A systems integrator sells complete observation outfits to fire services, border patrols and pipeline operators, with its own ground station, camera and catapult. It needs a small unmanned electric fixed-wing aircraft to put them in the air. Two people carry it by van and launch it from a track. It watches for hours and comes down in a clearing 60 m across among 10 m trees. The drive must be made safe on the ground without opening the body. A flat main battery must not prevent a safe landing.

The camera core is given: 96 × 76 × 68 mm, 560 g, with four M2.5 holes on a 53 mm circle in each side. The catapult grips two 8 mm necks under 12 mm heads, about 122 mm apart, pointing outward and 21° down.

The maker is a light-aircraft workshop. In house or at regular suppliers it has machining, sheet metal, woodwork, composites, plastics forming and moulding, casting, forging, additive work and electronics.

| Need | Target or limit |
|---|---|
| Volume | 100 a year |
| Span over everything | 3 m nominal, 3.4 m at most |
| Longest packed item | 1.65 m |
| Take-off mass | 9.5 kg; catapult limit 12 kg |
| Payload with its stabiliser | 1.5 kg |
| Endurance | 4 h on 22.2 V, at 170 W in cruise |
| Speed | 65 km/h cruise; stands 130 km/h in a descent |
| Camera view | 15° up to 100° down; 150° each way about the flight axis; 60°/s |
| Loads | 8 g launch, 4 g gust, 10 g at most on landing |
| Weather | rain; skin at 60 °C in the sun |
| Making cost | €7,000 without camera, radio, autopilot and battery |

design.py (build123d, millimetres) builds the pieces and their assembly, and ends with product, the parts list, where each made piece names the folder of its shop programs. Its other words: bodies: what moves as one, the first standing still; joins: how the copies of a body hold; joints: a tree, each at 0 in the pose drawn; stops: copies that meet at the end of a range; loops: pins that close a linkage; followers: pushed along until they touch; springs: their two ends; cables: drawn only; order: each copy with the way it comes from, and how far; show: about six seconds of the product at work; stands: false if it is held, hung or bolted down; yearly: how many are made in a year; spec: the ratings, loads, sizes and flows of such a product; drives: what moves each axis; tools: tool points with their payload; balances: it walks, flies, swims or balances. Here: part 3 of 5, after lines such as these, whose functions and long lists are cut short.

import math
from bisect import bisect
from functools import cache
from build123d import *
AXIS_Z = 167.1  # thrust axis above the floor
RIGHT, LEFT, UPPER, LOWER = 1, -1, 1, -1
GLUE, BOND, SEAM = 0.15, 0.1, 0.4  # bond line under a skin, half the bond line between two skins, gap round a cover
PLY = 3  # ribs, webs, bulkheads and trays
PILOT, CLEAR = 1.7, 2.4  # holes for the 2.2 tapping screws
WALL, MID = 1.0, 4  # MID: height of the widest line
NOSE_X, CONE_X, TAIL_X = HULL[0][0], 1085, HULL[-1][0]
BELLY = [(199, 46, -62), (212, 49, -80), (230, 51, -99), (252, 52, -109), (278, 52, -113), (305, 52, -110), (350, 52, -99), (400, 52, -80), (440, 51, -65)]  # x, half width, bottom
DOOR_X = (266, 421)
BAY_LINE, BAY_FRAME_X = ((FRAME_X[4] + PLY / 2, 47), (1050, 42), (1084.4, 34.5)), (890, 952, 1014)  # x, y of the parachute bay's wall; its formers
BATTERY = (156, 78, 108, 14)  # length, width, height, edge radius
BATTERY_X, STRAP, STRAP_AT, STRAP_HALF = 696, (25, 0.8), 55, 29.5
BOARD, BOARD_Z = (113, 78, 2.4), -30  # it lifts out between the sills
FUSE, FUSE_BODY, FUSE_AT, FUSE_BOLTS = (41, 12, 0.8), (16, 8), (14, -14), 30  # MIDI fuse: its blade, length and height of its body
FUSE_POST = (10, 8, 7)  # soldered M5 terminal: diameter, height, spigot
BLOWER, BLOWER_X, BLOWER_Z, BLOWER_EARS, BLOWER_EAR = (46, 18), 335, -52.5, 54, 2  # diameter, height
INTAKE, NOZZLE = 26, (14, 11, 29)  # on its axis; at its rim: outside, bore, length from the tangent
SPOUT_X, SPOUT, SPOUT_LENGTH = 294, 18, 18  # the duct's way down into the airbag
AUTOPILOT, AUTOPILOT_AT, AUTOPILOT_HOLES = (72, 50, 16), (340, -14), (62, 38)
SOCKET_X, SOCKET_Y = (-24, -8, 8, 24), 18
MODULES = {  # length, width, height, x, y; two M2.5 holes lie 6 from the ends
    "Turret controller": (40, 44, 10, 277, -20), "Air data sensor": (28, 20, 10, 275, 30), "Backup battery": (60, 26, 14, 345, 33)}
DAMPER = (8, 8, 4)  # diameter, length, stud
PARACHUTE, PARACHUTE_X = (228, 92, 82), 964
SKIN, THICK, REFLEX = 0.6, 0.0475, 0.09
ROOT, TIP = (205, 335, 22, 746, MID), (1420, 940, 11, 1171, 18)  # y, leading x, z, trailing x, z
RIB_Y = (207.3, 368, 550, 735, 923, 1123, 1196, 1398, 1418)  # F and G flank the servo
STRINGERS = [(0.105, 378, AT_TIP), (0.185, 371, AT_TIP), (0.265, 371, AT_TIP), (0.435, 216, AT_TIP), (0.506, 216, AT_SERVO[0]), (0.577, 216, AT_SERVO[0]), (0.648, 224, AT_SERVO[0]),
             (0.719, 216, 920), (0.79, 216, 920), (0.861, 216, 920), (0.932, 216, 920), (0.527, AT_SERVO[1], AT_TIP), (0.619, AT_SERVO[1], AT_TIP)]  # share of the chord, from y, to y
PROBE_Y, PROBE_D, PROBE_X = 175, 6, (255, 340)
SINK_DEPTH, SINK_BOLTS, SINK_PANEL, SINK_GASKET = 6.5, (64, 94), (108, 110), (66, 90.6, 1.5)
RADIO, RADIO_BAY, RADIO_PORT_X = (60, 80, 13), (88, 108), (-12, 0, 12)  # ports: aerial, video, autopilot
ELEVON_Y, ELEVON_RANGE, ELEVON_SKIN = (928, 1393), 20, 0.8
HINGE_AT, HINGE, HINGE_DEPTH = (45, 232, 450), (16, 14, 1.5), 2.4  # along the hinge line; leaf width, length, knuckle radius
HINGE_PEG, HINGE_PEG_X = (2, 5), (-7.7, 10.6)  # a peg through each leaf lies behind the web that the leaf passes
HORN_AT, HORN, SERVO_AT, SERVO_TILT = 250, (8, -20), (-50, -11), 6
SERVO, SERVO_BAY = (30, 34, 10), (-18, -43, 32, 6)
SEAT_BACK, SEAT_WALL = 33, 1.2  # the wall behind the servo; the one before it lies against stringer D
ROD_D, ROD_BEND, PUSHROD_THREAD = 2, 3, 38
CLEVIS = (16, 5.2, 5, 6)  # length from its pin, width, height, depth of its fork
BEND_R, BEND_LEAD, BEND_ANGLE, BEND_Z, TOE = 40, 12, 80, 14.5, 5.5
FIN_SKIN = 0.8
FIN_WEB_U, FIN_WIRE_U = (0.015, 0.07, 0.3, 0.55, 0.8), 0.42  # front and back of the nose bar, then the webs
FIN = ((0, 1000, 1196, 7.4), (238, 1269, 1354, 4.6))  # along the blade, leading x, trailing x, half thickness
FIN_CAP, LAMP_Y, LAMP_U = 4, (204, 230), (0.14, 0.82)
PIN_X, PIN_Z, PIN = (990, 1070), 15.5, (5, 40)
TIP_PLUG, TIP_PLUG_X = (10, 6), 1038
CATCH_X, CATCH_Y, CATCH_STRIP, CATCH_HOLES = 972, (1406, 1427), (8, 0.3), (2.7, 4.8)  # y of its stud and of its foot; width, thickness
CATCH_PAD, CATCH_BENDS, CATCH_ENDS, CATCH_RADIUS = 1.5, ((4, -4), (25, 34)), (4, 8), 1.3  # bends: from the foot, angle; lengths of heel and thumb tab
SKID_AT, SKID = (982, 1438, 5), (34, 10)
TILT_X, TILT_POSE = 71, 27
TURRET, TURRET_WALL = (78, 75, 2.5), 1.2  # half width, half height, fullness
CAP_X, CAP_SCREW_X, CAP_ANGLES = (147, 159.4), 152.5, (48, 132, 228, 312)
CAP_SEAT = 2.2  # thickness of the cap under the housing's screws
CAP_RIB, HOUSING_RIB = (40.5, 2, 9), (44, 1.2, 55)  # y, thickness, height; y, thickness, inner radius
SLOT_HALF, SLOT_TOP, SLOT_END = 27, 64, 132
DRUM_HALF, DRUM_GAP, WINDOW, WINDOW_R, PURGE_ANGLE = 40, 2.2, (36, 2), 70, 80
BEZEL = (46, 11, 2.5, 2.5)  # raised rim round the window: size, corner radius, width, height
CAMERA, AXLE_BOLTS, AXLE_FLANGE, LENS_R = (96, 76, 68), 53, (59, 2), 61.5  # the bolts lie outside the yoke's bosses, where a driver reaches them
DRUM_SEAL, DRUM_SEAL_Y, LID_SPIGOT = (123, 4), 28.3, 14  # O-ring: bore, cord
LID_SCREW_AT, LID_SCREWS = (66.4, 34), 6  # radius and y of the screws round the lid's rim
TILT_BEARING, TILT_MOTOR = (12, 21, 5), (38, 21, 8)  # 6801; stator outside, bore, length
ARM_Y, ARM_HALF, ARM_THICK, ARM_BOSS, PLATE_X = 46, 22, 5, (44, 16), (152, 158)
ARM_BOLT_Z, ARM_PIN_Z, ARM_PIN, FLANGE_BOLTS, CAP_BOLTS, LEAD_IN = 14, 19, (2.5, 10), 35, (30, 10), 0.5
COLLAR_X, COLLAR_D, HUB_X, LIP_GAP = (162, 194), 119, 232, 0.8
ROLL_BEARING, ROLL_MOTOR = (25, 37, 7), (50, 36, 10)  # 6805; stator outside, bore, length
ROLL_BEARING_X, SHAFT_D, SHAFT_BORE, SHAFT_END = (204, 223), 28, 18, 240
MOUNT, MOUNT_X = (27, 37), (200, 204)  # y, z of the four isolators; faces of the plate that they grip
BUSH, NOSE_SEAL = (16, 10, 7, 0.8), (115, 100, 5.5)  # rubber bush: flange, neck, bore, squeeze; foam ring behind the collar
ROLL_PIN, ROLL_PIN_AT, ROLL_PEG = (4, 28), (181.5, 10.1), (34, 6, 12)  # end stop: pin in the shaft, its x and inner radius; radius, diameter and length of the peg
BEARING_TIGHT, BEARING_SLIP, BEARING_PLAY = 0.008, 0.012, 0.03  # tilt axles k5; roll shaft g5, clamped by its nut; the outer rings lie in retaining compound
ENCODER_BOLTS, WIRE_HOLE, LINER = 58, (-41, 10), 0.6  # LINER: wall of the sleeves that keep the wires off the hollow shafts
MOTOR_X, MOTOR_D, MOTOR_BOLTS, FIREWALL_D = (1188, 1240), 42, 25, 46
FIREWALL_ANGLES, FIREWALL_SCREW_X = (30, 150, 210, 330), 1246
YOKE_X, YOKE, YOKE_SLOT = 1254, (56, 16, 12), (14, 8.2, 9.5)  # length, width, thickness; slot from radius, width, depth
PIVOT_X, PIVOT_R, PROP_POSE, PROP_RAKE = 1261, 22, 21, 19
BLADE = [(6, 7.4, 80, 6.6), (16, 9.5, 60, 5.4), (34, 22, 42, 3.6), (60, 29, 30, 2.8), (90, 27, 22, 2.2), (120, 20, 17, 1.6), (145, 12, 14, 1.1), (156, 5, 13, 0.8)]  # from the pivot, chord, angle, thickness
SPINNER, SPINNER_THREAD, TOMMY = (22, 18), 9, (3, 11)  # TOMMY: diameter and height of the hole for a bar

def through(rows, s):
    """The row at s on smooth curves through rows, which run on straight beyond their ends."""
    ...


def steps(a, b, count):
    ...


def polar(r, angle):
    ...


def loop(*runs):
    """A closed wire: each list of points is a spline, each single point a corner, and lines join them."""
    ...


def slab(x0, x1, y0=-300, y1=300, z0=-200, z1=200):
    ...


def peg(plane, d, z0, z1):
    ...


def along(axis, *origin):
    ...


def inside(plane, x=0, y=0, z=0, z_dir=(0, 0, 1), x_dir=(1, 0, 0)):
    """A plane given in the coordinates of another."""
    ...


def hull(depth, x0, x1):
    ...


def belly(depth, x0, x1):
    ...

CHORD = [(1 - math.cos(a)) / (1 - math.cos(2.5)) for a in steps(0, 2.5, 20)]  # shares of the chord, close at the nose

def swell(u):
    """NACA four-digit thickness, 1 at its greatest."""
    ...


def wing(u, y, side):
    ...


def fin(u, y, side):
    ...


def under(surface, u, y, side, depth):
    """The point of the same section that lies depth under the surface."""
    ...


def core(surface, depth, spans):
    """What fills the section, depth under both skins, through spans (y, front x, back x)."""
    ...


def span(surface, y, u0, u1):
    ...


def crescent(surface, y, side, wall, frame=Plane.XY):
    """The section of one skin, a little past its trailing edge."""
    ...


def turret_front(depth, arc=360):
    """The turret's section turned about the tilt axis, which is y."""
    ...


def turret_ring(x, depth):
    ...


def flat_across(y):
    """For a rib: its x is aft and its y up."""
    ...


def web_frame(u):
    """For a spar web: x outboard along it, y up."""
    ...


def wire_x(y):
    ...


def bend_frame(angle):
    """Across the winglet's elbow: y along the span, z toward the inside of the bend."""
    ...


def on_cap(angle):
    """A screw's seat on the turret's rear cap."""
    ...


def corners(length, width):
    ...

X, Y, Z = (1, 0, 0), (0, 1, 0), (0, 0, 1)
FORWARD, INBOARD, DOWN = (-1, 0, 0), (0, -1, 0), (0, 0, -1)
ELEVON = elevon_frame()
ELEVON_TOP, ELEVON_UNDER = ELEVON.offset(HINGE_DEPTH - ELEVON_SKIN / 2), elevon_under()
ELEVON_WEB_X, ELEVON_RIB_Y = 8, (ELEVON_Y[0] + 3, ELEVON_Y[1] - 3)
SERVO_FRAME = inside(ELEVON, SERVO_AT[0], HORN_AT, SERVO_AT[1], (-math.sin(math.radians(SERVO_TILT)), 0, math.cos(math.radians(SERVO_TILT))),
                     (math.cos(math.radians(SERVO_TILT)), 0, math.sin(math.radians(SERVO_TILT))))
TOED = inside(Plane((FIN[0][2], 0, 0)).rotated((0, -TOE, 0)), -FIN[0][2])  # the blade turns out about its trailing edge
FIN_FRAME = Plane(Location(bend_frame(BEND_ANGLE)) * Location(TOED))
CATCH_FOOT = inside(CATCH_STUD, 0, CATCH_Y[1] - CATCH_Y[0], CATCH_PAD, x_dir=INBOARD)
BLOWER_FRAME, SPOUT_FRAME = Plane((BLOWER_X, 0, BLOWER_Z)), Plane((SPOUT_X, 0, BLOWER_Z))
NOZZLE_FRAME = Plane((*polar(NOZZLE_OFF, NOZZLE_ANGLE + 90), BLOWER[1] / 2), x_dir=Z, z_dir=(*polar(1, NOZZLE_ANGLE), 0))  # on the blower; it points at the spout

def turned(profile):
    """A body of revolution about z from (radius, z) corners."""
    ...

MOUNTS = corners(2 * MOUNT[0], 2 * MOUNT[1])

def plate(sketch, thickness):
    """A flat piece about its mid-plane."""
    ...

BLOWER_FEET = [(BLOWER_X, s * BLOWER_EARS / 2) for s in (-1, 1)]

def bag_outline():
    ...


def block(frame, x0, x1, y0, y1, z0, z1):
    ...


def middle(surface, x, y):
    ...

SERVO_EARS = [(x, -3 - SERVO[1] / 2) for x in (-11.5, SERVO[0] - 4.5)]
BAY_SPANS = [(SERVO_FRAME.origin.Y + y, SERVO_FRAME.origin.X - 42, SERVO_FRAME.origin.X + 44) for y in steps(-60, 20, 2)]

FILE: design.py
def servo_seat(hand):
    """A channel from rib F to rib G: its two walls stand between the skins, and hand the servo's torque to the ribs"""
    y0, ribs, front = SERVO_BAY[1], RIB_Y[5:7], web_frame(STRINGERS[3][0]).offset(PLY / 2 + BOND)
    ends = (ribs[0] + PLY / 2 + BOND, ribs[1] - PLY / 2 - BOND)
    with BuildPart() as part:
        add([block(SERVO_FRAME, -SEAT_BACK, SEAT_BACK, y0 + 4, -4, SERVO[2] / 2, 14), block(SERVO_FRAME, SEAT_BACK - SEAT_WALL / 2, SEAT_BACK + SEAT_WALL / 2, -80, 50, -20, 20)])
        add(block(front, 0, TIP[0], -10, 40, 0, SEAT_WALL))
        add(block(front, 0, TIP[0], -10, 40, -30, 0), mode=Mode.SUBTRACT)
        add([peg(inside(SERVO_FRAME, *p), 6, 1, 8) for p in SERVO_EARS])
        add(core(wing, SKIN + GLUE, [span(wing, y, 0.4, 0.7) for y in ends]), mode=Mode.INTERSECT)
        add([block(SERVO_FRAME, -5, SERVO[0] - 11, y0 + 9, -9, 0, 15), *(peg(inside(SERVO_FRAME, *p), PILOT, 0, 15) for p in SERVO_EARS)], mode=Mode.SUBTRACT)
        add([block(along(Z, wire_x(y), y, middle(wing, wire_x(y), y)), -9, 9, -9, 9, -2.5, 2.5) for y in ribs], mode=Mode.SUBTRACT)  # ways for the wires
        if hand == LEFT:
            mirror(about=Plane.XZ, mode=Mode.REPLACE)
    return part.part


def make_right_servo_seat():
    return servo_seat(RIGHT)


def make_left_servo_seat():
    return servo_seat(LEFT)


def servo_cover(hand):
    """Flush in the lower skin; its two screws also hold the servo"""
    x0, y0, x1, y1 = SERVO_BAY
    with BuildPart() as part:
        with BuildSketch(inside(SERVO_FRAME, (x0 + x1) / 2, (y0 + y1) / 2, -1)):
            RectangleRounded(x1 - x0 - 1, y1 - y0 - 1, 2.5)
        extrude(amount=-15)
        add(core(wing, WALL, [(y, a - 2, b + 2) for y, a, b in BAY_SPANS]), mode=Mode.SUBTRACT)
        add([peg(inside(SERVO_FRAME, *p), 6.6, -15, -1) for p in SERVO_EARS])
        add(core(wing, 0, BAY_SPANS), mode=Mode.INTERSECT)
        add([peg(inside(SERVO_FRAME, *p), d, -16, z) for p in SERVO_EARS for d, z in ((4.7, -3), (CLEAR, 0))], mode=Mode.SUBTRACT)
        add(block(SERVO_FRAME, -6, 14, -1.8, 1.8, -16, 0), mode=Mode.SUBTRACT)
        if hand == LEFT:
            mirror(about=Plane.XZ, mode=Mode.REPLACE)
    return part.part


def make_right_servo_cover():
    return servo_cover(RIGHT)


def make_left_servo_cover():
    return servo_cover(LEFT)


def meet(*planes):
    """The point common to three planes."""
    a, b, c = (p.z_dir for p in planes)
    da, db, dc = (p.z_dir.dot(p.origin) for p in planes)
    return (b.cross(c) * da + c.cross(a) * db + a.cross(b) * dc) / a.dot(b.cross(c))


ELEVON_TAIL = Plane(ELEVON_UNDER.origin, z_dir=ELEVON_UNDER.y_dir.cross(ELEVON.z_dir))
ELEVON_FACES = (ELEVON_TOP.offset(-ELEVON_SKIN / 2 - 0.05), ELEVON_UNDER.offset(ELEVON_SKIN / 2 + 0.05))  # the room between its skins
ELEVON_WEB, HORN_FRAME = inside(ELEVON, ELEVON_WEB_X, z_dir=X, x_dir=Y), inside(ELEVON, y=HORN_AT, z_dir=INBOARD)
HORN_THICK = 2


def behind_hinge(x):
    return inside(ELEVON, x, z_dir=X, x_dir=Y)


def seen_in(frame, point):
    p = frame.to_local_coords(point)
    return p.X, p.Y


def elevon_skin(frame, front):
    ends = [flat_across(ELEVON_Y[0] + 1), flat_across(ELEVON_Y[1] - 1)]
    with BuildSketch() as face:
        Polygon(*[seen_in(frame, meet(frame, end, edge)) for end, edge in zip((ends[0], *ends, ends[1]), (behind_hinge(front), ELEVON_TAIL, ELEVON_TAIL, behind_hinge(front)))], align=None)
    return face.sketch


def make_elevon_top():
    return plate(elevon_skin(ELEVON_TOP, 0.7), ELEVON_SKIN)


def make_elevon_bottom():
    with BuildSketch() as face:
        add(elevon_skin(ELEVON_UNDER, ELEVON_WEB_X - PLY / 2))
        with Locations(seen_in(ELEVON_UNDER, meet(ELEVON_UNDER, HORN_FRAME, ELEVON_WEB))):
            Rectangle(24, HORN_THICK + 0.8, mode=Mode.SUBTRACT)
    return plate(face.sketch, ELEVON_SKIN)


def wedge(frame, thick, front, back):
    """Corners of a flat piece that stands between the elevon's skins."""
    def corner(edge, face, side):
        x, y = seen_in(frame, meet(frame, edge, face))
        return x, y - side * thick / 2 * abs(face.z_dir.dot(frame.z_dir))
    return [corner(edge, ELEVON_FACES[side < 0], side) for edge, side in ((front, LOWER), (back, LOWER), (back, UPPER), (front, UPPER))]


def make_elevon_web():
    """Notched for the hinges and the horn"""
    with BuildSketch() as face:
        Polygon(*wedge(ELEVON_WEB, PLY, flat_across(ELEVON_RIB_Y[0] + 2.3), flat_across(ELEVON_RIB_Y[1] - 2.3)), align=None)
        with Locations(*[(s, HINGE[2] - 1.05) for s in HINGE_AT]):
            Rectangle(HINGE[0] + 0.4, 4, align=(Align.CENTER, Align.MIN), mode=Mode.SUBTRACT)
        with Locations((HORN_AT, -5)):
            Rectangle(HORN_THICK + 0.2, 20, align=(Align.CENTER, Align.MAX), mode=Mode.SUBTRACT)
    return plate(face.sketch, PLY)


def elevon_rib(y):
    with BuildSketch() as face:
        Polygon(*wedge(flat_across(y), PLY, behind_hinge(ELEVON_WEB_X - 0.8), ELEVON_TAIL.offset(-10)), align=None)
    return plate(face.sketch, PLY)


def make_elevon_inner_rib():
    return elevon_rib(ELEVON_RIB_Y[0])


def make_elevon_outer_rib():
    return elevon_rib(ELEVON_RIB_Y[1])


def make_horn():
    """The elevon's middle rib, which reaches down through its lower skin"""
    front, back = ELEVON_WEB_X - PLY / 2, ELEVON_WEB_X + PLY / 2
    low, tail_low, tail_high, high = wedge(HORN_FRAME, HORN_THICK, behind_hinge(back + 9), ELEVON_TAIL.offset(-10))
    with BuildSketch() as face:
        Polygon((front, -5), (front, HORN[1]), (HORN[0] + 3, HORN[1] - 1.8), low, tail_low, tail_high, (back + 0.1, high[1]), (back + 0.1, -5), align=None)
        with Locations(HORN):
            Circle(3.5)
            Circle(ROD_D / 2 + 0.05, mode=Mode.SUBTRACT)
    return plate(face.sketch, HORN_THICK)


# ---------------------------------------------------------------- winglets


def elbow_point(u, f, side, depth=0):
    """On the elbow, f of the way round its bend; below 0, on the straight that leads to it."""
    y = TIP[0] + BEND_LEAD * (1 + min(f, 0))
    a, b = under(wing, u, y, side, depth), TOED.from_local_coords(under(fin, u, 0, side, depth))
    f = max(f, 0)
    late, soft = f * (0.55 + 0.45 * f), f * f * (3 - 2 * f)
    return bend_frame(BEND_ANGLE * f).from_local_coords((a.X + (b.X - a.X) * late, y - TIP[0] - BEND_LEAD, (a.Z - BEND_Z) * (1 - soft) + b.Z * soft))


def elbow_body(fs, shares, depth):
    return Solid.make_loft([loop([elbow_point(u, f, UPPER, depth) for u in shares], [elbow_point(u, f, LOWER, depth) for u in shares[::-1]]) for f in fs])


def in_fin(shape):
    return shape.transform_shape(FIN_FRAME.reverse_transform)


def elbow(hand):
    face = TIP[0]
    with BuildPart() as part:
        add(elbow_body((-1, -0.5, 0, *steps(0, 1, 8)[1:]), CHORD, 0))
        add(in_fin(core(fin, FIN_SKIN + GLUE, [span(fin, s, 0.08, 0.72) for s in (-1, 14)])))  # spigot for the blade
        with BuildSketch(Plane(SKID_AT)):  # tip skid
            Ellipse(*SKID)
            split(bisect_by=Plane.XZ)
        revolve(axis=Axis(SKID_AT, X))
        webs = [slab(pin - 1.2, pin + 1.2, face - 1, face + 14) for pin in PIN_X]  # tie the pins' bosses to both faces
        add(elbow_body((-0.85, -0.5, *steps(0, 1, 8)[:-1], 0.975), [0.06 + 0.8 * u for u in CHORD[::2]], 1.15).cut(*webs), mode=Mode.SUBTRACT)
        add(in_fin(core(fin, FIN_SKIN + 1.6, [span(fin, s, 0.12, 0.68) for s in (-2.5, 15)])), mode=Mode.SUBTRACT)
        add([peg(along(Y, pin, face, PIN_Z), PIN[0] + 4, 0.5, 15) for pin in PIN_X] + [peg(CATCH_FOOT, 7, -7, 0)])
        add([peg(along(Y, pin, face, PIN_Z), PIN[0] + 0.1, -1, 13) for pin in PIN_X] + [peg(CATCH_FOOT, 3.5, -6.5, 1)], mode=Mode.SUBTRACT)
        add(slab(TIP_PLUG_X - TIP_PLUG[0] / 2 - 0.1, TIP_PLUG_X + TIP_PLUG[0] / 2 + 0.1, face - 1, face + 4, PIN_Z - TIP_PLUG[1] / 2 - 0.1, PIN_Z + TIP_PLUG[1] / 2 + 0.1), mode=Mode.SUBTRACT)
        if hand == LEFT:
            mirror(about=Plane.XZ, mode=Mode.REPLACE)
    return part.part


def make_right_elbow():
    return elbow(RIGHT)


def make_left_elbow():
    return elbow(LEFT)


def lamp_outline():
    return [(fin(u, y, UPPER).X, y) for u, y in zip(LAMP_U + LAMP_U[::-1], (LAMP_Y[0], LAMP_Y[0], LAMP_Y[1], LAMP_Y[1]))]


def fin_outline():
    (y0, *_), (y1, *_) = FIN
    return [(fin(0, y0, UPPER).X - 20, y0 + GLUE), (fin(1, y0 + GLUE, UPPER).X, y0 + GLUE), (fin(1, y1, UPPER).X, y1), (fin(0, y0, UPPER).X - 20, y1)]


def lamp_window(inset):
    with BuildSketch() as face:
        Polygon(*lamp_outline(), align=None)
        fillet(face.vertices(), 2)
        if inset:
            offset(amount=-inset)
    return face.sketch


def fin_skin(side):
    with BuildPart() as part:
        add(Solid.make_loft([crescent(fin, y, side, FIN_SKIN) for y in (FIN[0][0] - 2, FIN[1][0] + 2)], ruled=True))
        with BuildSketch():
            Polygon(*fin_outline(), align=None)
            add(lamp_window(0), mode=Mode.SUBTRACT)
        extrude(amount=20, both=True, mode=Mode.INTERSECT)
    return part.part


def make_fin_skin_a():
    return fin_skin(UPPER)


def make_fin_skin_b():
    return fin_skin(LOWER)


def make_fin_frame():
    """A nose bar that laps both skins behind their seam, three webs and two ribs"""
    y0, y1, web = 16, LAMP_Y[0] - 6, 1.4
    at_share = lambda u, y, shift=0: (fin(u, y, UPPER).X + shift, y)
    with BuildPart() as part:
        add(core(fin, FIN_SKIN + GLUE, [span(fin, y, FIN_WEB_U[0], FIN_WEB_U[-1]) for y in (y0, y1)]))
        with BuildSketch():
            for u0, u1 in zip(FIN_WEB_U[1:], FIN_WEB_U[2:]):
                Polygon(at_share(u0, y0 + 1), at_share(u1, y0 + 1, -web), at_share(u1, y1 - 1, -web), at_share(u0, y1 - 1), align=None)
        extrude(amount=10, both=True, mode=Mode.SUBTRACT)
        add([peg(along(Y, *at_share(FIN_WIRE_U, y), 0), 5, -2, 2) for y in (y0, y1)], mode=Mode.SUBTRACT)
    return part.part


def make_fin_cap():
    top = FIN[1][0]
    def section(y, full, back):
        side = lambda s: [Vector(p.X + back * (1 - u), y, p.Z * full) for u in CHORD[::2] for p in [fin(u, y, s)]]
        return loop(side(UPPER), side(LOWER)[::-1])
    with BuildPart() as part:
        add(Solid.make_loft([section(top + GLUE, 1, 0), section(top + FIN_CAP * 0.6, 0.9, 1), section(top + FIN_CAP, 0.6, 5)]))
        add(core(fin, FIN_SKIN + GLUE, [span(fin, y, 0.1, 0.75) for y in (top - 4, top + 1)]))
    return part.part


LED_AT, LED = (fin(0.42, sum(LAMP_Y) / 2, UPPER).X, sum(LAMP_Y) / 2), (36, 6, 2)


def make_lamp_lens():
    """Fills the blade and shows through both skins."""
    with BuildPart() as part:
        add(core(fin, 0, [span(fin, y, 0.05, 0.95) for y in (LAMP_Y[0] - 2, LAMP_Y[1] + 2)]))
        extrude(lamp_window(0.25), amount=10, both=True, mode=Mode.INTERSECT)
        add(core(fin, FIN_SKIN + GLUE, [span(fin, y, 0.09, 0.85) for y in (LAMP_Y[0] - 4, LAMP_Y[1] + 3)]))
        with BuildSketch():
            Polygon(*[(LED_AT[0] + x + shift, y) for x, shift, y in ((-LED[0] / 2 - 0.2, 0, LED_AT[1] + LED[1] / 2), (LED[0] / 2 + 0.2, 0, LED_AT[1] + LED[1] / 2),
                                                                      (LED[0] / 2 + 0.2, 0, LAMP_Y[0] - 5), (-LED[0] / 2 - 0.2, 0, LAMP_Y[0] - 5))], align=None)
        extrude(amount=LED[2] / 2 + 0.1, both=True, mode=Mode.SUBTRACT)
    return part.part


def make_winglet_catch():
    """A spring strip: its thumb tab rides up the wing's stud, and its hole drops over it."""
    (width, thick), ((first, down), (second, up)), (heel, tab) = CATCH_STRIP, CATCH_BENDS, CATCH_ENDS
    low = Vector(second, thick / 2 + (second - first) * math.tan(math.radians(down)))
    tip = low + Vector(polar(tab, down + up))
    with BuildPart() as part:
        with BuildSketch(Plane.XZ):
            with BuildLine():
                FilletPolyline((-heel, thick / 2), (first, thick / 2), low, tip, radius=CATCH_RADIUS + thick / 2)
            trace(line_width=thick)
        extrude(amount=width / 2, both=True)
        with BuildSketch():
            with Locations((-heel, 0)):
                RectangleRounded(tip.X + heel + thick, width, 2, align=(Align.MIN, Align.CENTER))
            Circle(CATCH_HOLES[0] / 2, mode=Mode.SUBTRACT)
            with Locations((CATCH_Y[1] - CATCH_Y[0], 0)):
                Circle(CATCH_HOLES[1] / 2, mode=Mode.SUBTRACT)
        extrude(amount=10, both=True, mode=Mode.INTERSECT)
    return part.part

# ---------------------------------------------------------------- turret


def make_turret_housing():
    """Rolls with the yoke; the camera drum shows in its slot."""
    length, (y, thick, radius) = CAP_X[0] - TILT_X, HOUSING_RIB
    with BuildPart() as part:
        add(turret_shape(0, length))
        add(turret_shape(TURRET_WALL, length + 1), mode=Mode.SUBTRACT)
        for s in (RIGHT, LEFT):  # a rib in each cheek keeps the wind from pressing it onto the drum
            add((turret_front(TURRET_WALL / 2, 180) & slab(-99, 99, s * y - thick / 2, s * y + thick / 2)).cut(peg(along(Y, 0, s * y, 0), 2 * radius, -thick, thick)))
        with BuildSketch(Plane.XZ):
            Polygon((0, 0), polar(120, 180 - SLOT_TOP), (-120, 0), (-120, -120), (SLOT_END - TILT_X, -120), (SLOT_END - TILT_X, 0), align=None)
        extrude(amount=SLOT_HALF, both=True, mode=Mode.SUBTRACT)
        for angle in CAP_ANGLES:  # tabs that reach into the cap
            seat = on_cap(angle)
            seat = Plane(seat.origin - Vector(TILT_X, 0, 0), x_dir=seat.x_dir, z_dir=seat.z_dir)
            add([block(seat, -16, 4, -4, 4, -CAP_SEAT - 4.3, -CAP_SEAT - 0.1), block(seat, -16, -6.5, -4, 4, -CAP_SEAT - 1, 0.8)])
            add(peg(seat, 3.5, -7, 0), mode=Mode.SUBTRACT)
    return part.part


def turret_shape(depth, length):
    """A round front about the tilt axis, and straight behind it."""
    front = turret_front(depth, 180)
    backs = [Solid.extrude(f, (length, 0, 0)) for f in front.faces().filter_by(GeomType.PLANE)]
    return front.fuse(*backs).clean()


def make_turret_cap():
    """Carries the housing; two ribs beside its screws keep the housing clear of the drum."""
    x0, x1 = CAP_X[0] + SEAM, CAP_X[1]
    y, thick, high = CAP_RIB
    with BuildPart() as part:
        add(Solid.make_loft([turret_ring(x0, 0), turret_ring(x1, 3.4)], ruled=True))
        add(Solid.make_loft([turret_ring(x0 - 1, TURRET_WALL - 0.3), turret_ring(PLATE_X[1], 3 + TURRET_WALL)], ruled=True), mode=Mode.SUBTRACT)
        with BuildSketch(along(X, x1, 0, 0)):  # the ribs stand on its back within the collar
            with Locations((y, 0), (-y, 0)):
                Rectangle(thick, COLLAR_D)
            Circle(COLLAR_D / 2 - 4, mode=Mode.INTERSECT)
        extrude(amount=high)
        with BuildSketch(along(X, PLATE_X[1], 0, 0)):  # and on its front from the yoke plate to the rim
            with Locations((y, 0), (-y, 0)):
                Rectangle(thick, 2 * TURRET[1])
            Rectangle(2 * ARM_Y, 2 * (ARM_HALF + SEAM), mode=Mode.SUBTRACT)
        add(extrude(amount=-high, mode=Mode.PRIVATE) & Solid.make_loft([turret_ring(x0, 0.5), turret_ring(x1, 3.9)], ruled=True))
        for angle in CAP_ANGLES:
            add(peg(on_cap(angle), 7, -CAP_SEAT, 0))
            add([peg(on_cap(angle), 2.9, -4, 2), peg(on_cap(angle), 5.4, 0, 3), block(on_cap(angle), -8, 4.3, -4.3, 4.3, -CAP_SEAT - 4.7, -CAP_SEAT)], mode=Mode.SUBTRACT)
        with BuildSketch(along(X, x1, 0, 0)):  # a lip over the collar keeps rain out without rubbing
            Circle(COLLAR_D / 2 + LIP_GAP + TURRET_WALL)
            Circle(COLLAR_D / 2 + LIP_GAP, mode=Mode.SUBTRACT)
        extrude(amount=COLLAR_X[0] + 2 - x1)
        with BuildSketch(along(X, PLATE_X[1] - 0.5, 0, 0)):
            Circle(FLANGE_BOLTS / 2 + 5)
            with Locations(*corners(2 * CAP_BOLTS[0], 2 * CAP_BOLTS[1])):
                Circle(1.7)
        extrude(amount=3, mode=Mode.SUBTRACT)
    return part.part


DRUM_SIDE, AXLE_HOLES = 2, [polar(AXLE_BOLTS / 2, a) for a in (0, 90, 180, 270)]
DRUM_MOUTH, LID_Y = DRUM_SEAL[0] + 1.55 * DRUM_SEAL[1], DRUM_HALF - DRUM_SIDE  # the O-ring is squeezed by 0.9, or 22%
LID_SEATS = [Plane((0, LID_SCREW_AT[1], 0), x_dir=Y, z_dir=(c, 0, s)).offset(LID_SCREW_AT[0]) for a in steps(0, 360, LID_SCREWS)[1:] for c, s in [polar(1, a)]]
PURGE = Plane(Vector(0, 0, 0), x_dir=Y, z_dir=(-polar(1, PURGE_ANGLE)[0], 0, polar(1, PURGE_ANGLE)[1])).offset(TURRET[1] - DRUM_GAP)


def drum_side_holes(y0, y1):
    return [peg(along(Y, 0, 0, 0), 14.2, y0, y1), *(peg(along(Y, x, 0, z), 2.9, y0, y1) for x, z in AXLE_HOLES)]


def make_drum():
    """The camera looks along -x, and goes in from the right. Paint, O-ring, bonded axle flanges, sealing washers, axle plug and potted leads hold its dry gas."""
    look = along(FORWARD, 0, 0, 0)
    with BuildPart() as part:
        add(turret_front(DRUM_GAP) & slab(-99, 99, -DRUM_HALF, LID_Y))
        size, corner, rim, high = BEZEL
        with BuildSketch(look.offset(WINDOW_R + high)):
            RectangleRounded(size, size, corner)
        extrude(amount=-10)
        add(turret_front(DRUM_GAP + TURRET_WALL) & slab(-WINDOW_R + WINDOW[1] + 1.2, 99, -LID_Y, LID_SCREW_AT[1] - 3.7), mode=Mode.SUBTRACT)
        add(peg(along(Y, 0, 0, 0), DRUM_MOUTH + 2 * TURRET_WALL, LID_Y - LID_SPIGOT, LID_SCREW_AT[1]))
        with BuildSketch(Plane.XY):  # the O-ring's bore, with its lead-in
            r = DRUM_MOUTH / 2
            Polygon((0, LID_Y - LID_SPIGOT - 1), (r, LID_Y - LID_SPIGOT - 1), (r, LID_Y - 1.8), (r + 1, LID_Y), (0, LID_Y), align=None)
        revolve(axis=Axis.Y, mode=Mode.SUBTRACT)
        add([peg(seat, d, z, 4) for seat in LID_SEATS for d, z in ((4.5, 0), (CLEAR, -3))], mode=Mode.SUBTRACT)
        with BuildSketch(look.offset(WINDOW_R)):
            RectangleRounded(size - 2 * rim, size - 2 * rim, corner - rim)
        extrude(amount=10, mode=Mode.SUBTRACT)
        add([peg(look, WINDOW[0] + 0.3, WINDOW_R - WINDOW[1], 80), peg(look, WINDOW[0] - 4, 50, 80)], mode=Mode.SUBTRACT)
        add(peg(PURGE, 15.6, -8, -0.7))
        add([peg(PURGE, 13.4, -2.5, 1), peg(PURGE, 6.1, -9, 0), *drum_side_holes(-DRUM_HALF - 1, 0)], mode=Mode.SUBTRACT)
    return part.part


def make_drum_lid():
    """Under the housing's right cheek. The axle's screws clamp its middle to the camera; screws in blind bosses, outside the O-ring, hold its rim against 130 N of gas"""
    r, (groove, cord), end = DRUM_MOUTH / 2 - 0.25, (DRUM_SEAL[0] / 2, DRUM_SEAL[1]), LID_Y - LID_SPIGOT
    with BuildPart() as part:
        add(turret_front(DRUM_GAP) & slab(-99, 99, LID_Y, DRUM_HALF))
        with BuildSketch(Plane.XY):  # spigot, grooved for the O-ring
            near, far = (DRUM_SEAL_Y + s * 0.68 * cord for s in (1, -1))
            Polygon((r - 1.4, LID_Y), (r - 1.4, near + TURRET_WALL), (groove - TURRET_WALL, near + TURRET_WALL), (groove - TURRET_WALL, end), (r - LEAD_IN, end), (r, end + LEAD_IN),
                    (r, far), (groove, far), (groove, near), (r, near), (r, LID_Y), align=None)
        revolve(axis=Axis.Y)
        add([block(seat, -2.75, LID_Y - LID_SCREW_AT[1] + 1, -2.75, 2.75, -8.6, -2.6) for seat in LID_SEATS])
        add([*drum_side_holes(0, DRUM_HALF + 1), *(peg(seat, PILOT, -7.4, 0) for seat in LID_SEATS)], mode=Mode.SUBTRACT)
    return part.part


AXLE_SHOULDER = ARM_Y + 1 - DRUM_HALF
TILT_SEAT, ROLL_SEAT, ROLL_BORE = (TILT_BEARING[0] + BEARING_TIGHT) / 2, (ROLL_BEARING[0] - BEARING_SLIP) / 2, (ROLL_BEARING[1] + BEARING_PLAY) / 2
AXLE = [(4, -1.5), (6.7, -1.5), (7, -1.2), (7, 0), (AXLE_FLANGE[0] / 2, 0), (AXLE_FLANGE[0] / 2, AXLE_FLANGE[1]), (7.2, AXLE_FLANGE[1]), (7.2, AXLE_SHOULDER), (TILT_SEAT, AXLE_SHOULDER), (TILT_SEAT, 21.5), (5.5, 22), (4, 22)]


def make_tilt_axle():
    """Hollow for the camera's leads; its flange is bedded in sealing adhesive. Two screws of the right one stand on sleeves, which meet the yoke arm's edges as end stops"""
    with BuildPart() as part:
        add(turned(AXLE))
        add([peg(along(Z, x, y, 0), 2.7, -1, 4) for x, y in AXLE_HOLES], mode=Mode.SUBTRACT)
    return part.part


ARM_LENGTH = PLATE_X[1] - TILT_X
ARM_BORES = [(TILT_BEARING[1] - 2.5, 0), (TILT_BEARING[1] + BEARING_PLAY, 1), (TILT_MOTOR[0], 2 + TILT_BEARING[2])]  # diameter, floor
ARM_MOUTHS = [(ARM_BORES[1][0], ARM_BORES[2][1]), (ARM_BORES[2][0], ARM_BOSS[1])]
ARM_HOLES = [(sum(PLATE_X) / 2 - TILT_X, s * ARM_BOLT_Z) for s in (1, -1)]
ARM_PINS = [(ARM_HOLES[0][0], s * ARM_PIN_Z) for s in (1, -1)]
ARM_WINDOW = (48, 34, 22)  # x, length, width


def make_yoke_arm():
    """Seats a tilt bearing, in retaining compound, and the motor or the encoder"""
    with BuildPart() as part:
        with BuildSketch():
            Circle(ARM_HALF)
            Rectangle(ARM_LENGTH, 2 * ARM_HALF, align=(Align.MIN, Align.CENTER))
            with Locations(*ARM_HOLES):
                Circle(1.7, mode=Mode.SUBTRACT)
            with Locations(*ARM_PINS):
                Circle(ARM_PIN[0] / 2 + 0.01, mode=Mode.SUBTRACT)
            with Locations((ARM_WINDOW[0], 0)):
                RectangleRounded(*ARM_WINDOW[1:], 6, mode=Mode.SUBTRACT)
        extrude(amount=ARM_THICK)
        Cylinder(ARM_BOSS[0] / 2, ARM_BOSS[1], align=(Align.CENTER, Align.CENTER, Align.MIN))
        add([peg(Plane.XY, d, z, 20) for d, z in ARM_BORES], mode=Mode.SUBTRACT)
        chamfer([e for e in part.edges().filter_by(GeomType.CIRCLE) if any(abs(e.radius - d / 2) + abs(e.arc_center.Z - z) < 1e-3 for d, z in ARM_MOUTHS)], LEAD_IN)
    return part.part


FLANGE_HOLES = [polar(FLANGE_BOLTS / 2, a) for a in (45, 135, 225, 315)]
PLATE_THICK, PILOT_D, GROOVE = PLATE_X[1] - PLATE_X[0], 22, (8, 3.5)


def make_yoke_plate():
    """Joins the arms to the roll shaft; the leads run in a groove in its front"""
    with BuildPart() as part:
        with BuildSketch():
            Rectangle(2 * ARM_Y, 2 * ARM_HALF)
            Circle(PILOT_D / 2, mode=Mode.SUBTRACT)
            with Locations(*FLANGE_HOLES, *corners(2 * CAP_BOLTS[0], 2 * CAP_BOLTS[1])):
                Circle(1.5, mode=Mode.SUBTRACT)
        extrude(amount=PLATE_THICK)
        add(slab(-ARM_Y, ARM_Y, -GROOVE[0] / 2, GROOVE[0] / 2, 0, GROOVE[1]), mode=Mode.SUBTRACT)
        add([peg(along((-s, 0, 0), s * ARM_Y, z, PLATE_THICK / 2), d, 0, depth) for s in (1, -1) for z in (ARM_BOLT_Z, -ARM_BOLT_Z) for d, depth in ((3, 8), (2.5, 9.8))], mode=Mode.SUBTRACT)
        add([peg(along((-s, 0, 0), s * ARM_Y, z, PLATE_THICK / 2), ARM_PIN[0] - 0.02, 0, 6.5) for s in (1, -1) for z in (ARM_PIN_Z, -ARM_PIN_Z)], mode=Mode.SUBTRACT)
    return part.part


NUT_X, COLLAR_FLOOR, ROTOR_X = ROLL_BEARING_X[1] + ROLL_BEARING[2], COLLAR_X[1] - 3, ROLL_BEARING_X[0] - 0.4 - ROLL_MOTOR[2]
RING_X = ROTOR_X - 5  # the encoder's ring lies on a shoulder, and the rotor on the ring
ROLL_SHAFT = [(SHAFT_BORE / 2, PLATE_X[1] - 2), (PILOT_D / 2 - 0.32, PLATE_X[1] - 2), (PILOT_D / 2 - 0.02, PLATE_X[1] - 1.7), (PILOT_D / 2 - 0.02, PLATE_X[1]), (22, PLATE_X[1]), (22, PLATE_X[1] + 4),
              (SHAFT_D / 2 + 0.6, PLATE_X[1] + 4), (SHAFT_D / 2 + 0.6, RING_X), (SHAFT_D / 2, RING_X), (SHAFT_D / 2, ROLL_BEARING_X[0] - 0.4), (SHAFT_D / 2 - 0.4, ROLL_BEARING_X[0]),
              (ROLL_SEAT, ROLL_BEARING_X[0]), (ROLL_SEAT, NUT_X - 1), (12, NUT_X - 0.5),
              (11.2, NUT_X - 0.5), (11.2, NUT_X + 1.5), (12, NUT_X + 1.5), (12, SHAFT_END - 0.7), (11.3, SHAFT_END), (SHAFT_BORE / 2, SHAFT_END)]
STOP_PIN_SEAT = Plane((0, -ROLL_PIN_AT[1], ROLL_PIN_AT[0]), z_dir=INBOARD)  # on the shaft; it points down


def make_roll_shaft():
    """Hollow for the turret's leads; M24 x 1 for the lock nut"""
    with BuildPart() as part:
        add(turned(ROLL_SHAFT))
        add([peg(along(Z, x, y, PLATE_X[1]), 3.4, -1, 5) for x, y in FLANGE_HOLES], mode=Mode.SUBTRACT)
        add(peg(STOP_PIN_SEAT, ROLL_PIN[0] - 0.02, -2, 6), mode=Mode.SUBTRACT)
    return part.part


COLLAR = [(COLLAR_D / 2 - 1.5, COLLAR_X[0]), (COLLAR_D / 2, COLLAR_X[0]), (COLLAR_D / 2, COLLAR_X[1]), (ROLL_MOTOR[0] / 2 + 2.5, COLLAR_X[1]), (ROLL_MOTOR[0] / 2 + 2.5, ROLL_BEARING_X[0] + 2.5),
          (ROLL_BEARING[1] / 2 + 2.5, ROLL_BEARING_X[0] + 2.5), (ROLL_BEARING[1] / 2 + 2.5, HUB_X), (17, HUB_X), (17, NUT_X), (ROLL_BORE, NUT_X), (ROLL_BORE, ROLL_BEARING_X[0] + 0.1),
          (ROLL_BEARING[1] / 2 + 0.5, ROLL_BEARING_X[0] - 0.4), (ROLL_MOTOR[0] / 2, ROLL_BEARING_X[0] - 0.4), (ROLL_MOTOR[0] / 2, COLLAR_FLOOR + 0.5), (ROLL_MOTOR[0] / 2 + 0.5, COLLAR_FLOOR), (COLLAR_D / 2 - 1.5, COLLAR_FLOOR)]
COLLAR_HOLES = [(*p, 5.4) for p in MOUNTS] + [(0, *WIRE_HOLE)]
ENCODER_HOLES = [(s * (ENCODER_BOLTS / 2 + 3), 0) for s in (1, -1)]
COLLAR_TAPS = [(*p, 2.5) for p in ENCODER_HOLES] + [(0, ROLL_PEG[0], 3)]


def make_collar():
    """Seats the roll motor and both roll bearings, and carries the peg of the end stop."""
    with BuildPart() as part:
        add(turned(COLLAR))
        add([peg(along(Z, x, y, COLLAR_FLOOR), d, -1, 4) for x, y, d in COLLAR_HOLES + COLLAR_TAPS], mode=Mode.SUBTRACT)
    return part.part


BEARING_SPACER = (ROLL_BEARING[1] - 0.2, 34, ROLL_BEARING_X[1] - ROLL_BEARING_X[0] - ROLL_BEARING[2])
INNER_SPACER = (28, ROLL_BEARING[0] + 0.1, BEARING_SPACER[2])  # the lock nut tightens on it, and not through the balls


def make_bearing_spacer():
    return tube(*BEARING_SPACER)


def make_inner_spacer():
    return tube(*INNER_SPACER)


# ---------------------------------------------------------------- propeller

FIREWALL = [(5, MOTOR_X[1]), (FIREWALL_D / 2 - 0.5, MOTOR_X[1]), (FIREWALL_D / 2, MOTOR_X[1] + 0.5), (FIREWALL_D / 2, TAIL_X), (25.5, TAIL_X), (25.5, TAIL_X + 1.5), (19, TAIL_X + 1.5), (19, MOTOR_X[1] + 3), (5, MOTOR_X[1] + 3)]
MOTOR_HOLES = [polar(MOTOR_BOLTS / 2, a) for a in (0, 90, 180, 270)]
VENTS = [polar(13.5, a) for a in (45, 135, 225, 315)]


def make_firewall():
    """Carries the motor; the air that has passed the stator leaves through it"""
    with BuildPart() as part:
        add(turned(FIREWALL))
        add([peg(along(Z, x, y, MOTOR_X[1]), d, -1, 4) for holes, d in ((MOTOR_HOLES, 3.4), (VENTS, 8)) for x, y in holes], mode=Mode.SUBTRACT)
        add([peg(Plane((0, 0, FIREWALL_SCREW_X), z_dir=(*polar(1, a), 0)), 3, 18, 24) for a in FIREWALL_ANGLES], mode=Mode.SUBTRACT)
    return part.part


PIVOT_Z = PIVOT_X - YOKE_X


def make_propeller_yoke():
    """Each blade opens onto the floor of its slot, and folds until its heel lands there."""
    length, width, thick = YOKE
    start, slot, depth = YOKE_SLOT
    with BuildPart() as part:
        with BuildSketch():
            RectangleRounded(length, width, 2)
            Circle(3, mode=Mode.SUBTRACT)
        extrude(amount=thick)
        with BuildSketch(Plane.XY.offset(thick)):
            with Locations((start + 10, 0), (-start - 10, 0)):
                RectangleRounded(20, slot, 2)
        extrude(amount=-depth, mode=Mode.SUBTRACT)
        add([peg(along(Y, s * PIVOT_R, 0, PIVOT_Z), 3.1, -10, 10) for s in (1, -1)] + [peg(along(Y, 0, 0, thick / 2), 3, 0, 10)], mode=Mode.SUBTRACT)
    return part.part


SPINNER_R = (SPINNER[1] - 4) ** 2 / (2 * (SPINNER[0] / 2 - 2)) + (SPINNER[0] / 2 - 2) / 2


def make_spinner():
    """The propeller's nut, M5."""
    r, length = SPINNER[0] / 2, SPINNER[1]
    with BuildPart() as part:
        with BuildSketch(Plane.XZ):
            with BuildLine():
                Polyline((2, length), (0, length), (0, 0), (r, 0), (r, 4))
                RadiusArc((r, 4), (2, length), -SPINNER_R)
            make_face()
        revolve(axis=Axis.Z)
        add([peg(Plane.XY, 5, 0, SPINNER_THREAD), peg(Plane.XY, 4.2, 0, SPINNER_THREAD + 3)], mode=Mode.SUBTRACT)
        add(peg(along(X, 0, 0, TOMMY[1]), TOMMY[0], -r, r), mode=Mode.SUBTRACT)
    return part.part


# ---------------------------------------------------------------- bought parts


def tube(d, bore, length):
    with BuildPart() as part:
        with BuildSketch():
            Circle(d / 2)
            if bore:
                Circle(bore / 2, mode=Mode.SUBTRACT)
        extrude(amount=length)
    return part.part


HEADS = {("ISO7380", 2.5): (4.7, 1.4), ("ISO7380", 3): (5.7, 1.65), ("ISO7380", 4): (7.6, 2.2), ("ISO7380", 5): (9.5, 2.75), ("ISO4762", 2): (3.8, 2), ("ISO4762", 2.5): (4.5, 2.5), ("ISO4762", 3): (5.5, 3),
         ("ISO4762", 4): (7, 4), ("TAPPING", 2.2): (4.2, 1.8)}


@cache
def screw(kind, d, length):
    head, high = HEADS[kind, d]
    crown = [(head / 2, high * 0.9), (head * 0.45, high)] if kind == "ISO4762" else [(head / 2, high * 0.15), (head * 0.42, high * 0.55), (head * 0.25, high)]
    point = (d * 0.1, d * 0.8) if kind == "TAPPING" else (d * 0.38, d * 0.12)
    with BuildPart() as part:
        add(turned([(0, -length), (point[0], -length), (d / 2, point[1] - length), (d / 2, 0), (head / 2, 0), *crown, (0, high)]))
        with BuildSketch(Plane.XY.offset(high)):
            RegularPolygon(d * 0.37, 6)
        extrude(amount=-high * 0.55, mode=Mode.SUBTRACT)
    return part.part


def make_nut(d, flats, high):
    with BuildPart() as part:
        with BuildSketch():
            RegularPolygon(flats / 2, 6, major_radius=False)
            Circle(d / 2, mode=Mode.SUBTRACT)
        extrude(amount=high)
    return part.part


def make_insert(d):
    return turned([(d / 2, -4), (d / 2 + 0.5, -4), (d / 2 + 0.5, 0), (d / 2, 0)])


def make_dowel(d, length):
    return turned([(0, 0), (0.4 * d, 0), (d / 2, d / 10), (d / 2, length - d / 10), (0.4 * d, length), (0, length)])


def make_rings(bore, outside, width):
    """A ball bearing's inner and outer ring."""
    part = bore + 0.32 * (outside - bore)
    return tube(part, bore, width), tube(outside, part + 0.2, width)


def make_damper():
    """Rubber bobbin: M3 stud above, M3 socket below."""
    d, length, stud = DAMPER
    return turned([(1.5, 0), (d / 2, 0), (d / 2, length), (1.5, length), (1.5, length + stud), (0, length + stud), (0, 4), (1.5, 4)])


BUSH_FLANGE = MOUNT_X[0] - COLLAR_X[1]


def make_bush():
    """Its neck, which points down, lies in the turret mount's plate; its sleeve sets the squeeze of its flange."""
    flange, neck, bore, squeeze = BUSH
    low, high = (MOUNT_X[0] - MOUNT_X[1]) / 2, BUSH_FLANGE + squeeze
    return turned([(bore / 2, low), (neck / 2, low), (neck / 2, 0), (flange / 2, 0), (flange / 2, high), (bore / 2, high)])


def make_clinch_nut():
    return turned([(2, -0.9), (2.7, -0.9), (2.7, 0), (3.95, 0), (3.95, 2), (2, 2)])


def make_o_ring(bore, cord):
    with BuildPart() as part:
        Torus((bore + cord) / 2, cord / 2)
    return part.part


def make_e_clip():
    with BuildPart() as part:
        add(tube(9, 4, 0.7))
        add(slab(-5, 0, -1.7, 1.7), mode=Mode.SUBTRACT)
    return part.part


def make_pushrod():
    return turned([(0, -PUSHROD_THREAD), (ROD_D / 2, -PUSHROD_THREAD), (ROD_D / 2, 0), (0, 0)])


def make_clevis():
    length, width, high, fork = CLEVIS
    with BuildPart() as part:
        with BuildSketch(Plane.XZ):
            Circle(high / 2)
            Rectangle(fork + 2, high, align=(Align.MIN, Align.CENTER))
            Circle(ROD_D / 2 + 0.03, mode=Mode.SUBTRACT)
        extrude(amount=width / 2, both=True)
        add(peg(along(X, 0, 0, 0), 4, fork, length))
        add([slab(-high, fork, -HORN_THICK / 2 - 0.1, HORN_THICK / 2 + 0.1), peg(along(X, 0, 0, 0), ROD_D, 0, length)], mode=Mode.SUBTRACT)
    return part.part


def make_switch():
    """Two poles; its M6 bush goes through the skin from inside."""
    with BuildPart() as part:
        add([turned([(0, -14), (4.75, -14), (4.75, -WALL - 0.3), (3, -WALL - 0.3), (3, 4.5), (2, 4.5), (2, 8), (0, 8)]), *(slab(-3, 3, y - 0.3, y + 0.3, -19, -14) for y in (-1.5, 1.5))])
    return part.part


def case(length, width, high, holes=(), d=2.5, sockets=()):
    """An electronics case with tapped holes in its underside and plug sockets (x, y, length, width) in its lid."""
    with BuildPart() as part:
        with BuildSketch():
            RectangleRounded(length, width, 3)
        extrude(amount=high)
        for x, y in holes:
            add(peg(along(Z, x, y, 0), d, 0, 5), mode=Mode.SUBTRACT)
        for x, y, a, b in sockets:
            add(slab(x - a / 2, x + a / 2, y - b / 2, y + b / 2, high - 2, high), mode=Mode.SUBTRACT)
    return part.part


def module_holes(name):
    return [(s * (MODULES[name][0] / 2 - 6), 0) for s in (-1, 1)]


def make_module(name):
    length, width, high, *_ = MODULES[name]
    return case(length, width, high, module_holes(name), sockets=[(0, s * (width / 2 - 5), length / 3, 4) for s in (1, -1)])


def make_autopilot():
    return case(*AUTOPILOT, corners(*AUTOPILOT_HOLES), 3, [(x, y, 11, 4) for x in SOCKET_X for y in (-SOCKET_Y, SOCKET_Y)])


def make_radio():
    with BuildPart() as part:
        add(case(*RADIO))
        add([peg(along(Y, x, -RADIO[1] / 2, 8), 6, 0, 2) for x in RADIO_PORT_X], mode=Mode.SUBTRACT)
        with BuildSketch():
            RectangleRounded(SINK_BOLTS[0] + 6, SINK_BOLTS[1] + 6, 3)
            with Locations(*corners(*SINK_BOLTS)):
                Circle(CLEAR / 2, mode=Mode.SUBTRACT)
        extrude(amount=2.5)
    return part.part


def make_blower():
    """Stands on two ears under the avionics tray; it draws from above, on its axis, and blows from its rim"""
    d, high = BLOWER
    with BuildPart() as part:
        Cylinder(d / 2, high, align=(Align.CENTER, Align.CENTER, Align.MIN))
        with BuildSketch():
            SlotCenterToCenter(BLOWER_EARS, 7, rotation=90)
            with Locations(*[(0, y) for _, y in BLOWER_FEET]):
                Circle(CLEAR / 2, mode=Mode.SUBTRACT)
        extrude(amount=BLOWER_EAR)
        add(peg(NOZZLE_FRAME, NOZZLE[0], 2, NOZZLE[2]))
        add([peg(Plane.XY, d - 2.4, 2, high - 1.5), peg(Plane.XY, INTAKE, 2, high), peg(NOZZLE_FRAME, NOZZLE[1], 2, NOZZLE[2])], mode=Mode.SUBTRACT)
        add(turned([(0, 1), (17, 1), (17, 3), (8, 4), (5, 7), (0, 8)]))
    return part.part


def make_fuse():
    (length, width, thick), (body, high) = FUSE, FUSE_BODY
    with BuildPart() as part:
        with BuildSketch():
            RectangleRounded(length, width, 2)
            with GridLocations(FUSE_BOLTS, 0, 2, 1):
                Circle(2.65, mode=Mode.SUBTRACT)
        extrude(amount=thick)
        Box(body, width, high)
    return part.part


def make_fuse_terminal():
    d, high, spigot = FUSE_POST
    return turned([(2.5, -BOARD[2]), (spigot / 2, -BOARD[2]), (spigot / 2, 0), (d / 2, 0), (d / 2, high), (2.5, high)])


def make_airbag():
    """Packed under its plate"""
    with BuildPart() as part:
        add(belly(4, DOOR_X[0] + 11, DOOR_X[1] - 24))
        add(slab(0, TAIL_X, -40, 40), mode=Mode.INTERSECT)
        add([hull(-GLUE, NOSE_X, BELLY[-1][0] + 10), bag_outline(), peg(SPOUT_FRAME, SPOUT + 0.1, -SPOUT_LENGTH - 2.5, 0)], mode=Mode.SUBTRACT)
    return part.part


def pack(length, width, high, radius):
    with BuildPart() as part:
        with BuildSketch(Plane.YZ):
            with Locations((0, high / 2)):
                RectangleRounded(width, high, radius)
        extrude(amount=length / 2, both=True)
    return part.part


def make_parachute():
    """Packed to the taper of its bay"""
    line = [(x - PARACHUTE_X, y - 1.5) for x, y in BAY_LINE]
    with BuildPart() as part:
        add(pack(*PARACHUTE, 20))
        with BuildSketch():
            Polygon(*[(x, -y) for x, y in line], *line[::-1], align=None)
        extrude(amount=PARACHUTE[2], mode=Mode.INTERSECT)
    return part.part


def make_battery():
    """With a webbing loop on top to lift it by"""
    with BuildPart() as part:
        add(pack(*BATTERY))
        with BuildSketch(Plane((0, 0, BATTERY[2]), x_dir=X, z_dir=INBOARD)):
            Ellipse(38, 9)
            Ellipse(36, 8, mode=Mode.SUBTRACT)
        extrude(amount=10, both=True)
    return part.part


def make_strap():
    """Round the battery and its tray"""
    _, width, high, radius = BATTERY
    with BuildPart() as part:
        with BuildSketch(Plane.YZ):
            with Locations((0, high / 2)):
                RectangleRounded(width, high, radius)
            Rectangle(2 * STRAP_HALF, PLY, align=(Align.CENTER, Align.MAX))
            Polygon((-STRAP_HALF, -PLY), (STRAP_HALF, -PLY), (width / 2 - 2, 4.5), (width / 2, radius), (-width / 2, radius), (2 - width / 2, 4.5), align=None)
            room = offset(amount=0.02, mode=Mode.PRIVATE)
            offset(amount=STRAP[1])
            add(room, mode=Mode.SUBTRACT)
        extrude(amount=STRAP[0] / 2, both=True)
    return part.part


def make_wire_bush():
    r = WIRE_HOLE[1] / 2 - 0.05
    return turned([(r - LINER, -PLY - 0.5), (r, -PLY - 0.5), (r, 0), (r + 1.2, 0), (r + 1.2, 1), (r - LINER, 1)])


ARMING_DEPTH = 11


def make_arming_socket():
    return turned([(0, -ARMING_DEPTH - 2), (6.5, -ARMING_DEPTH - 2), (6.5, -1), (8, -1), (8, 0), (4.55, 0), (4.55, -ARMING_DEPTH), (0, -ARMING_DEPTH)])


def make_arming_plug():
    """Two fingers take it by its waist."""
    return turned([(0, 0.1 - ARMING_DEPTH), (4.5, 0.1 - ARMING_DEPTH), (4.5, 0), (5.5, 0), (5.5, 0.6), (4, 1), (4, 2.8), (7, 3.2), (7, 4.2), (5.5, 6), (3, 7), (0, 7)])


def make_probe(static):
    """The pitot probe is open at its nose; the static probe is closed there, and has four ports in its side"""
    length, r = PROBE_X[1] - PROBE_X[0], PROBE_D / 2 - 0.15
    with BuildPart() as part:
        add(turned([(0, 0), (0.6, 0), (1.8, 0.6), (r, 4), (r, length - 4), (1.1, length - 4), (1.1, length), (0, length)]))
        add(peg(Plane.XY, 1.2, 22 if static else 0, length), mode=Mode.SUBTRACT)
        if static:
            add([peg(along(axis, 0, 0, 24), 0.8, -PROBE_D, PROBE_D) for axis in (X, Y)], mode=Mode.SUBTRACT)
    return part.part


def make_connector(size, male):
    """One half of a blind-mating connector: its face is y = 0, and it lies toward +y."""
    length, width = size
    with BuildPart() as part:
        add(slab(-length / 2, length / 2, 0, 8, -width / 2, width / 2))
        if male:
            add(slab(1.5 - length / 2, length / 2 - 2.5, -3.5, 0, 1.5 - width / 2, width / 2 - 1.5))
        else:
            add(slab(1.3 - length / 2, length / 2 - 2.3, 0, 4, 1.3 - width / 2, width / 2 - 1.3), mode=Mode.SUBTRACT)
    return part.part


def make_servo(size, front, ears, shaft_way):
    """Its output axis is y; the case lies shaft_way of the arm, and has two flat ears."""
    length, high, thick = size
    near, far = sorted((shaft_way * 3, shaft_way * (3 + high)))
    with BuildPart() as part:
        add(slab(-front, length - front, near, far, -thick / 2, thick / 2))
        fillet(part.edges().filter_by(Axis.Y), 1)
        with BuildSketch(Plane.XY.offset(-1)):
            SlotCenterPoint((Vector(ears[0]) + Vector(ears[1])) / 2, ears[1], 5.4)
        extrude(amount=2)
        add([peg(along(Z, x, y, 0), CLEAR, -2, 2) for x, y in ears] + [peg(along((0, shaft_way, 0), 0, 0, 0), 5.1, 0, 11)], mode=Mode.SUBTRACT)
    return part.part


def make_servo_output(reach, slot, shaft_way):
    """The splined shaft with its arm, which points along x."""
    with BuildPart() as part:
        with BuildSketch(Plane.XZ):
            Circle(4.2)
            SlotCenterPoint((reach / 2, 0), (reach, 0), 5.6)
            with Locations((reach - slot / 2, 0)):
                SlotCenterToCenter(slot, ROD_D + 0.3, mode=Mode.SUBTRACT) if slot else Circle(ROD_D / 2 + 0.05, mode=Mode.SUBTRACT)
        extrude(amount=1, both=True)
        add([peg(along((0, shaft_way, 0), 0, 0, 0), 5, 0, 10.9), peg(along((0, shaft_way, 0), 0, 0, 0), 7, 0, 2.9)])
    return part.part


def make_hinge_leaf(moving):
    """A pinned nylon hinge: the fixed leaf has the two outer knuckles and the pin."""
    width, length, r = HINGE
    way = 1 if moving else -1
    axis = along(Y, 0, 0, 0)
    with BuildPart() as part:
        add(slab(*sorted((way * (r + 0.6), way * length)), -width / 2, width / 2, r - 1, r))
        for y0, y1 in ((-3.9, 3.9),) if moving else ((-width / 2, -4), (4, width / 2)):
            add([peg(axis, 2 * r, y0, y1), slab(*sorted((way * 0.6, way * (r + 1))), y0, y1, r - 1, r)])
        add(peg(along(Z, HINGE_PEG_X[moving], 0, 0), HINGE_PEG[0] + 0.05, -r, r), mode=Mode.SUBTRACT)
        add(peg(axis, 1.1 if moving else 1, -width / 2, width / 2), mode=Mode.SUBTRACT if moving else Mode.ADD)
    return part.part


def make_camera():
    """Day and thermal camera behind one window."""
    length, width, high = CAMERA
    with BuildPart() as part:
        with BuildSketch(Plane.XZ):
            RectangleRounded(length, high, 10)
        extrude(amount=width / 2, both=True)
        add(peg(along(FORWARD, 0, 0, 0), 34, 0, LENS_R))
        add(peg(along(FORWARD, 0, 0, 0), 28, LENS_R - 2, LENS_R), mode=Mode.SUBTRACT)
        for s in (RIGHT, LEFT):
            add([peg(along((0, -s, 0), x, s * width / 2, z), 2.5, 0, 7) for x, z in AXLE_HOLES] + [peg(along((0, -s, 0), 0, s * width / 2, 0), 10, 0, 4)], mode=Mode.SUBTRACT)
    return part.part


def make_purge_valve():
    with BuildPart() as part:
        add(turned([(0, -8), (3, -8), (3, -2.5), (6.5, -2.5), (6.5, -0.6), (6, -0.2), (0, -0.2)]))
        with BuildSketch():
            RegularPolygon(2.3, 6)
        extrude(amount=-2, mode=Mode.SUBTRACT)
    return part.part


def make_tilt_rotor(d, length):
    """Its hub bears on the bearing's inner ring."""
    bore = TILT_SEAT + 0.02
    return turned([(bore, 0), (7.2, 0), (7.2, 1), (d / 2, 1), (d / 2, 1 + length), (bore, 1 + length)])


def make_roll_encoder():
    with BuildPart() as part:
        with BuildSketch():
            Circle(ENCODER_BOLTS / 2 - 1)
            SlotCenterToCenter(ENCODER_BOLTS + 6, 8)
            Circle(ROLL_MOTOR[1] / 2 + 0.5, mode=Mode.SUBTRACT)
            with Locations(*ENCODER_HOLES):
                Circle(1.35, mode=Mode.SUBTRACT)
            with Locations((0, -ROLL_MOTOR[0] / 2)):  # lets the motor's lead out
                Rectangle(6, 8, mode=Mode.SUBTRACT)
        extrude(amount=2)
    return part.part


MOTOR_LENGTH, SHAFT_SHOULDER = MOTOR_X[1] - MOTOR_X[0], YOKE_X - MOTOR_X[1]
MOTOR_SEAT = SHAFT_SHOULDER + YOKE[2] - 0.5


def make_motor_stator():
    """Its mounting face is z = 0; its two ball bearings lie in the bore."""
    with BuildPart() as part:
        add(turned([(4.05, 0), (MOTOR_D / 2, 0), (MOTOR_D / 2, -8), (17.5, -8), (17.5, 5 - MOTOR_LENGTH), (4.05, 5 - MOTOR_LENGTH)]))
        add([peg(along(Z, x, y, 0), 3, -6.5, 0) for x, y in MOTOR_HOLES] + [peg(along(Z, x, y, 0), 6, -MOTOR_LENGTH, 0) for x, y in VENTS], mode=Mode.SUBTRACT)
    return part.part


def make_motor_rotor():
    """Bell with six air holes, and shaft: 6 across with a flat for the yoke, then M5."""
    seat = MOTOR_SEAT
    with BuildPart() as part:
        add(turned([(0, -MOTOR_LENGTH), (MOTOR_D / 2 - 3, -MOTOR_LENGTH), (MOTOR_D / 2, 3 - MOTOR_LENGTH), (MOTOR_D / 2, -9), (18, -9), (18, 4.9 - MOTOR_LENGTH), (4, 4.9 - MOTOR_LENGTH),
                    (4, SHAFT_SHOULDER), (2.98, SHAFT_SHOULDER), (2.98, seat), (2.5, seat), (2.5, seat + 8), (0, seat + 8)]))
        add([slab(-4, 4, 2.5, 4, SHAFT_SHOULDER + 2, seat), *(peg(along(Z, *polar(12.5, a), -MOTOR_LENGTH), 9, 0, 6) for a in range(0, 360, 60))], mode=Mode.SUBTRACT)
    return part.part


def make_blade():
    """Folding carbon blade, 8 wide at its root on a 3 pivot; it points along z and folds toward +x."""
    eye = YOKE_SLOT[2] - (YOKE[2] - PIVOT_Z)
    def section(r, chord, angle, thick):
        c, s = polar(1, angle)
        rake = -PROP_RAKE * (r / BLADE[-1][0]) ** 1.3
        face = lambda side: [Vector(rake + a * s + b * c, -a * c + b * s, r) for u in CHORD[::3] + [1] for a, b in [(chord * (u - 0.5), side * thick / 2 * swell(0.9 * u))]]
        return loop(face(UPPER), face(LOWER)[::-1])
    with BuildPart() as part:
        add(slab(-eye, eye, -4, 4, -eye, 8))
        fillet(part.edges().filter_by(Axis.Y).group_by(Axis.Z)[0].sort_by(Axis.X)[0], eye - 0.05)
        add(Solid.make_loft([section(r, *through(BLADE, r)) for r in steps(BLADE[0][0], BLADE[-1][0], 16)]))
        add(peg(along(Y, 0, 0, 0), 3.1, -5, 5), mode=Mode.SUBTRACT)
    return part.part


# ---------------------------------------------------------------- assembly

AIR = Pos(0, 0, AXIS_Z)


def put(*planes):
    return [AIR * Location(p) for p in planes]


def across(v):
    return Vector(v.X, -v.Y, v.Z)


def left(plane, over=False):
    """The same place on the left; a flat piece is turned over."""
    return Plane(across(plane.origin), x_dir=across(plane.x_dir), z_dir=across(plane.z_dir) * (-1 if over else 1))


def pair(*planes, over=False):
    return put(*planes, *(left(p, over) for p in planes))


def at(plane):
    return AIR * Location(plane)
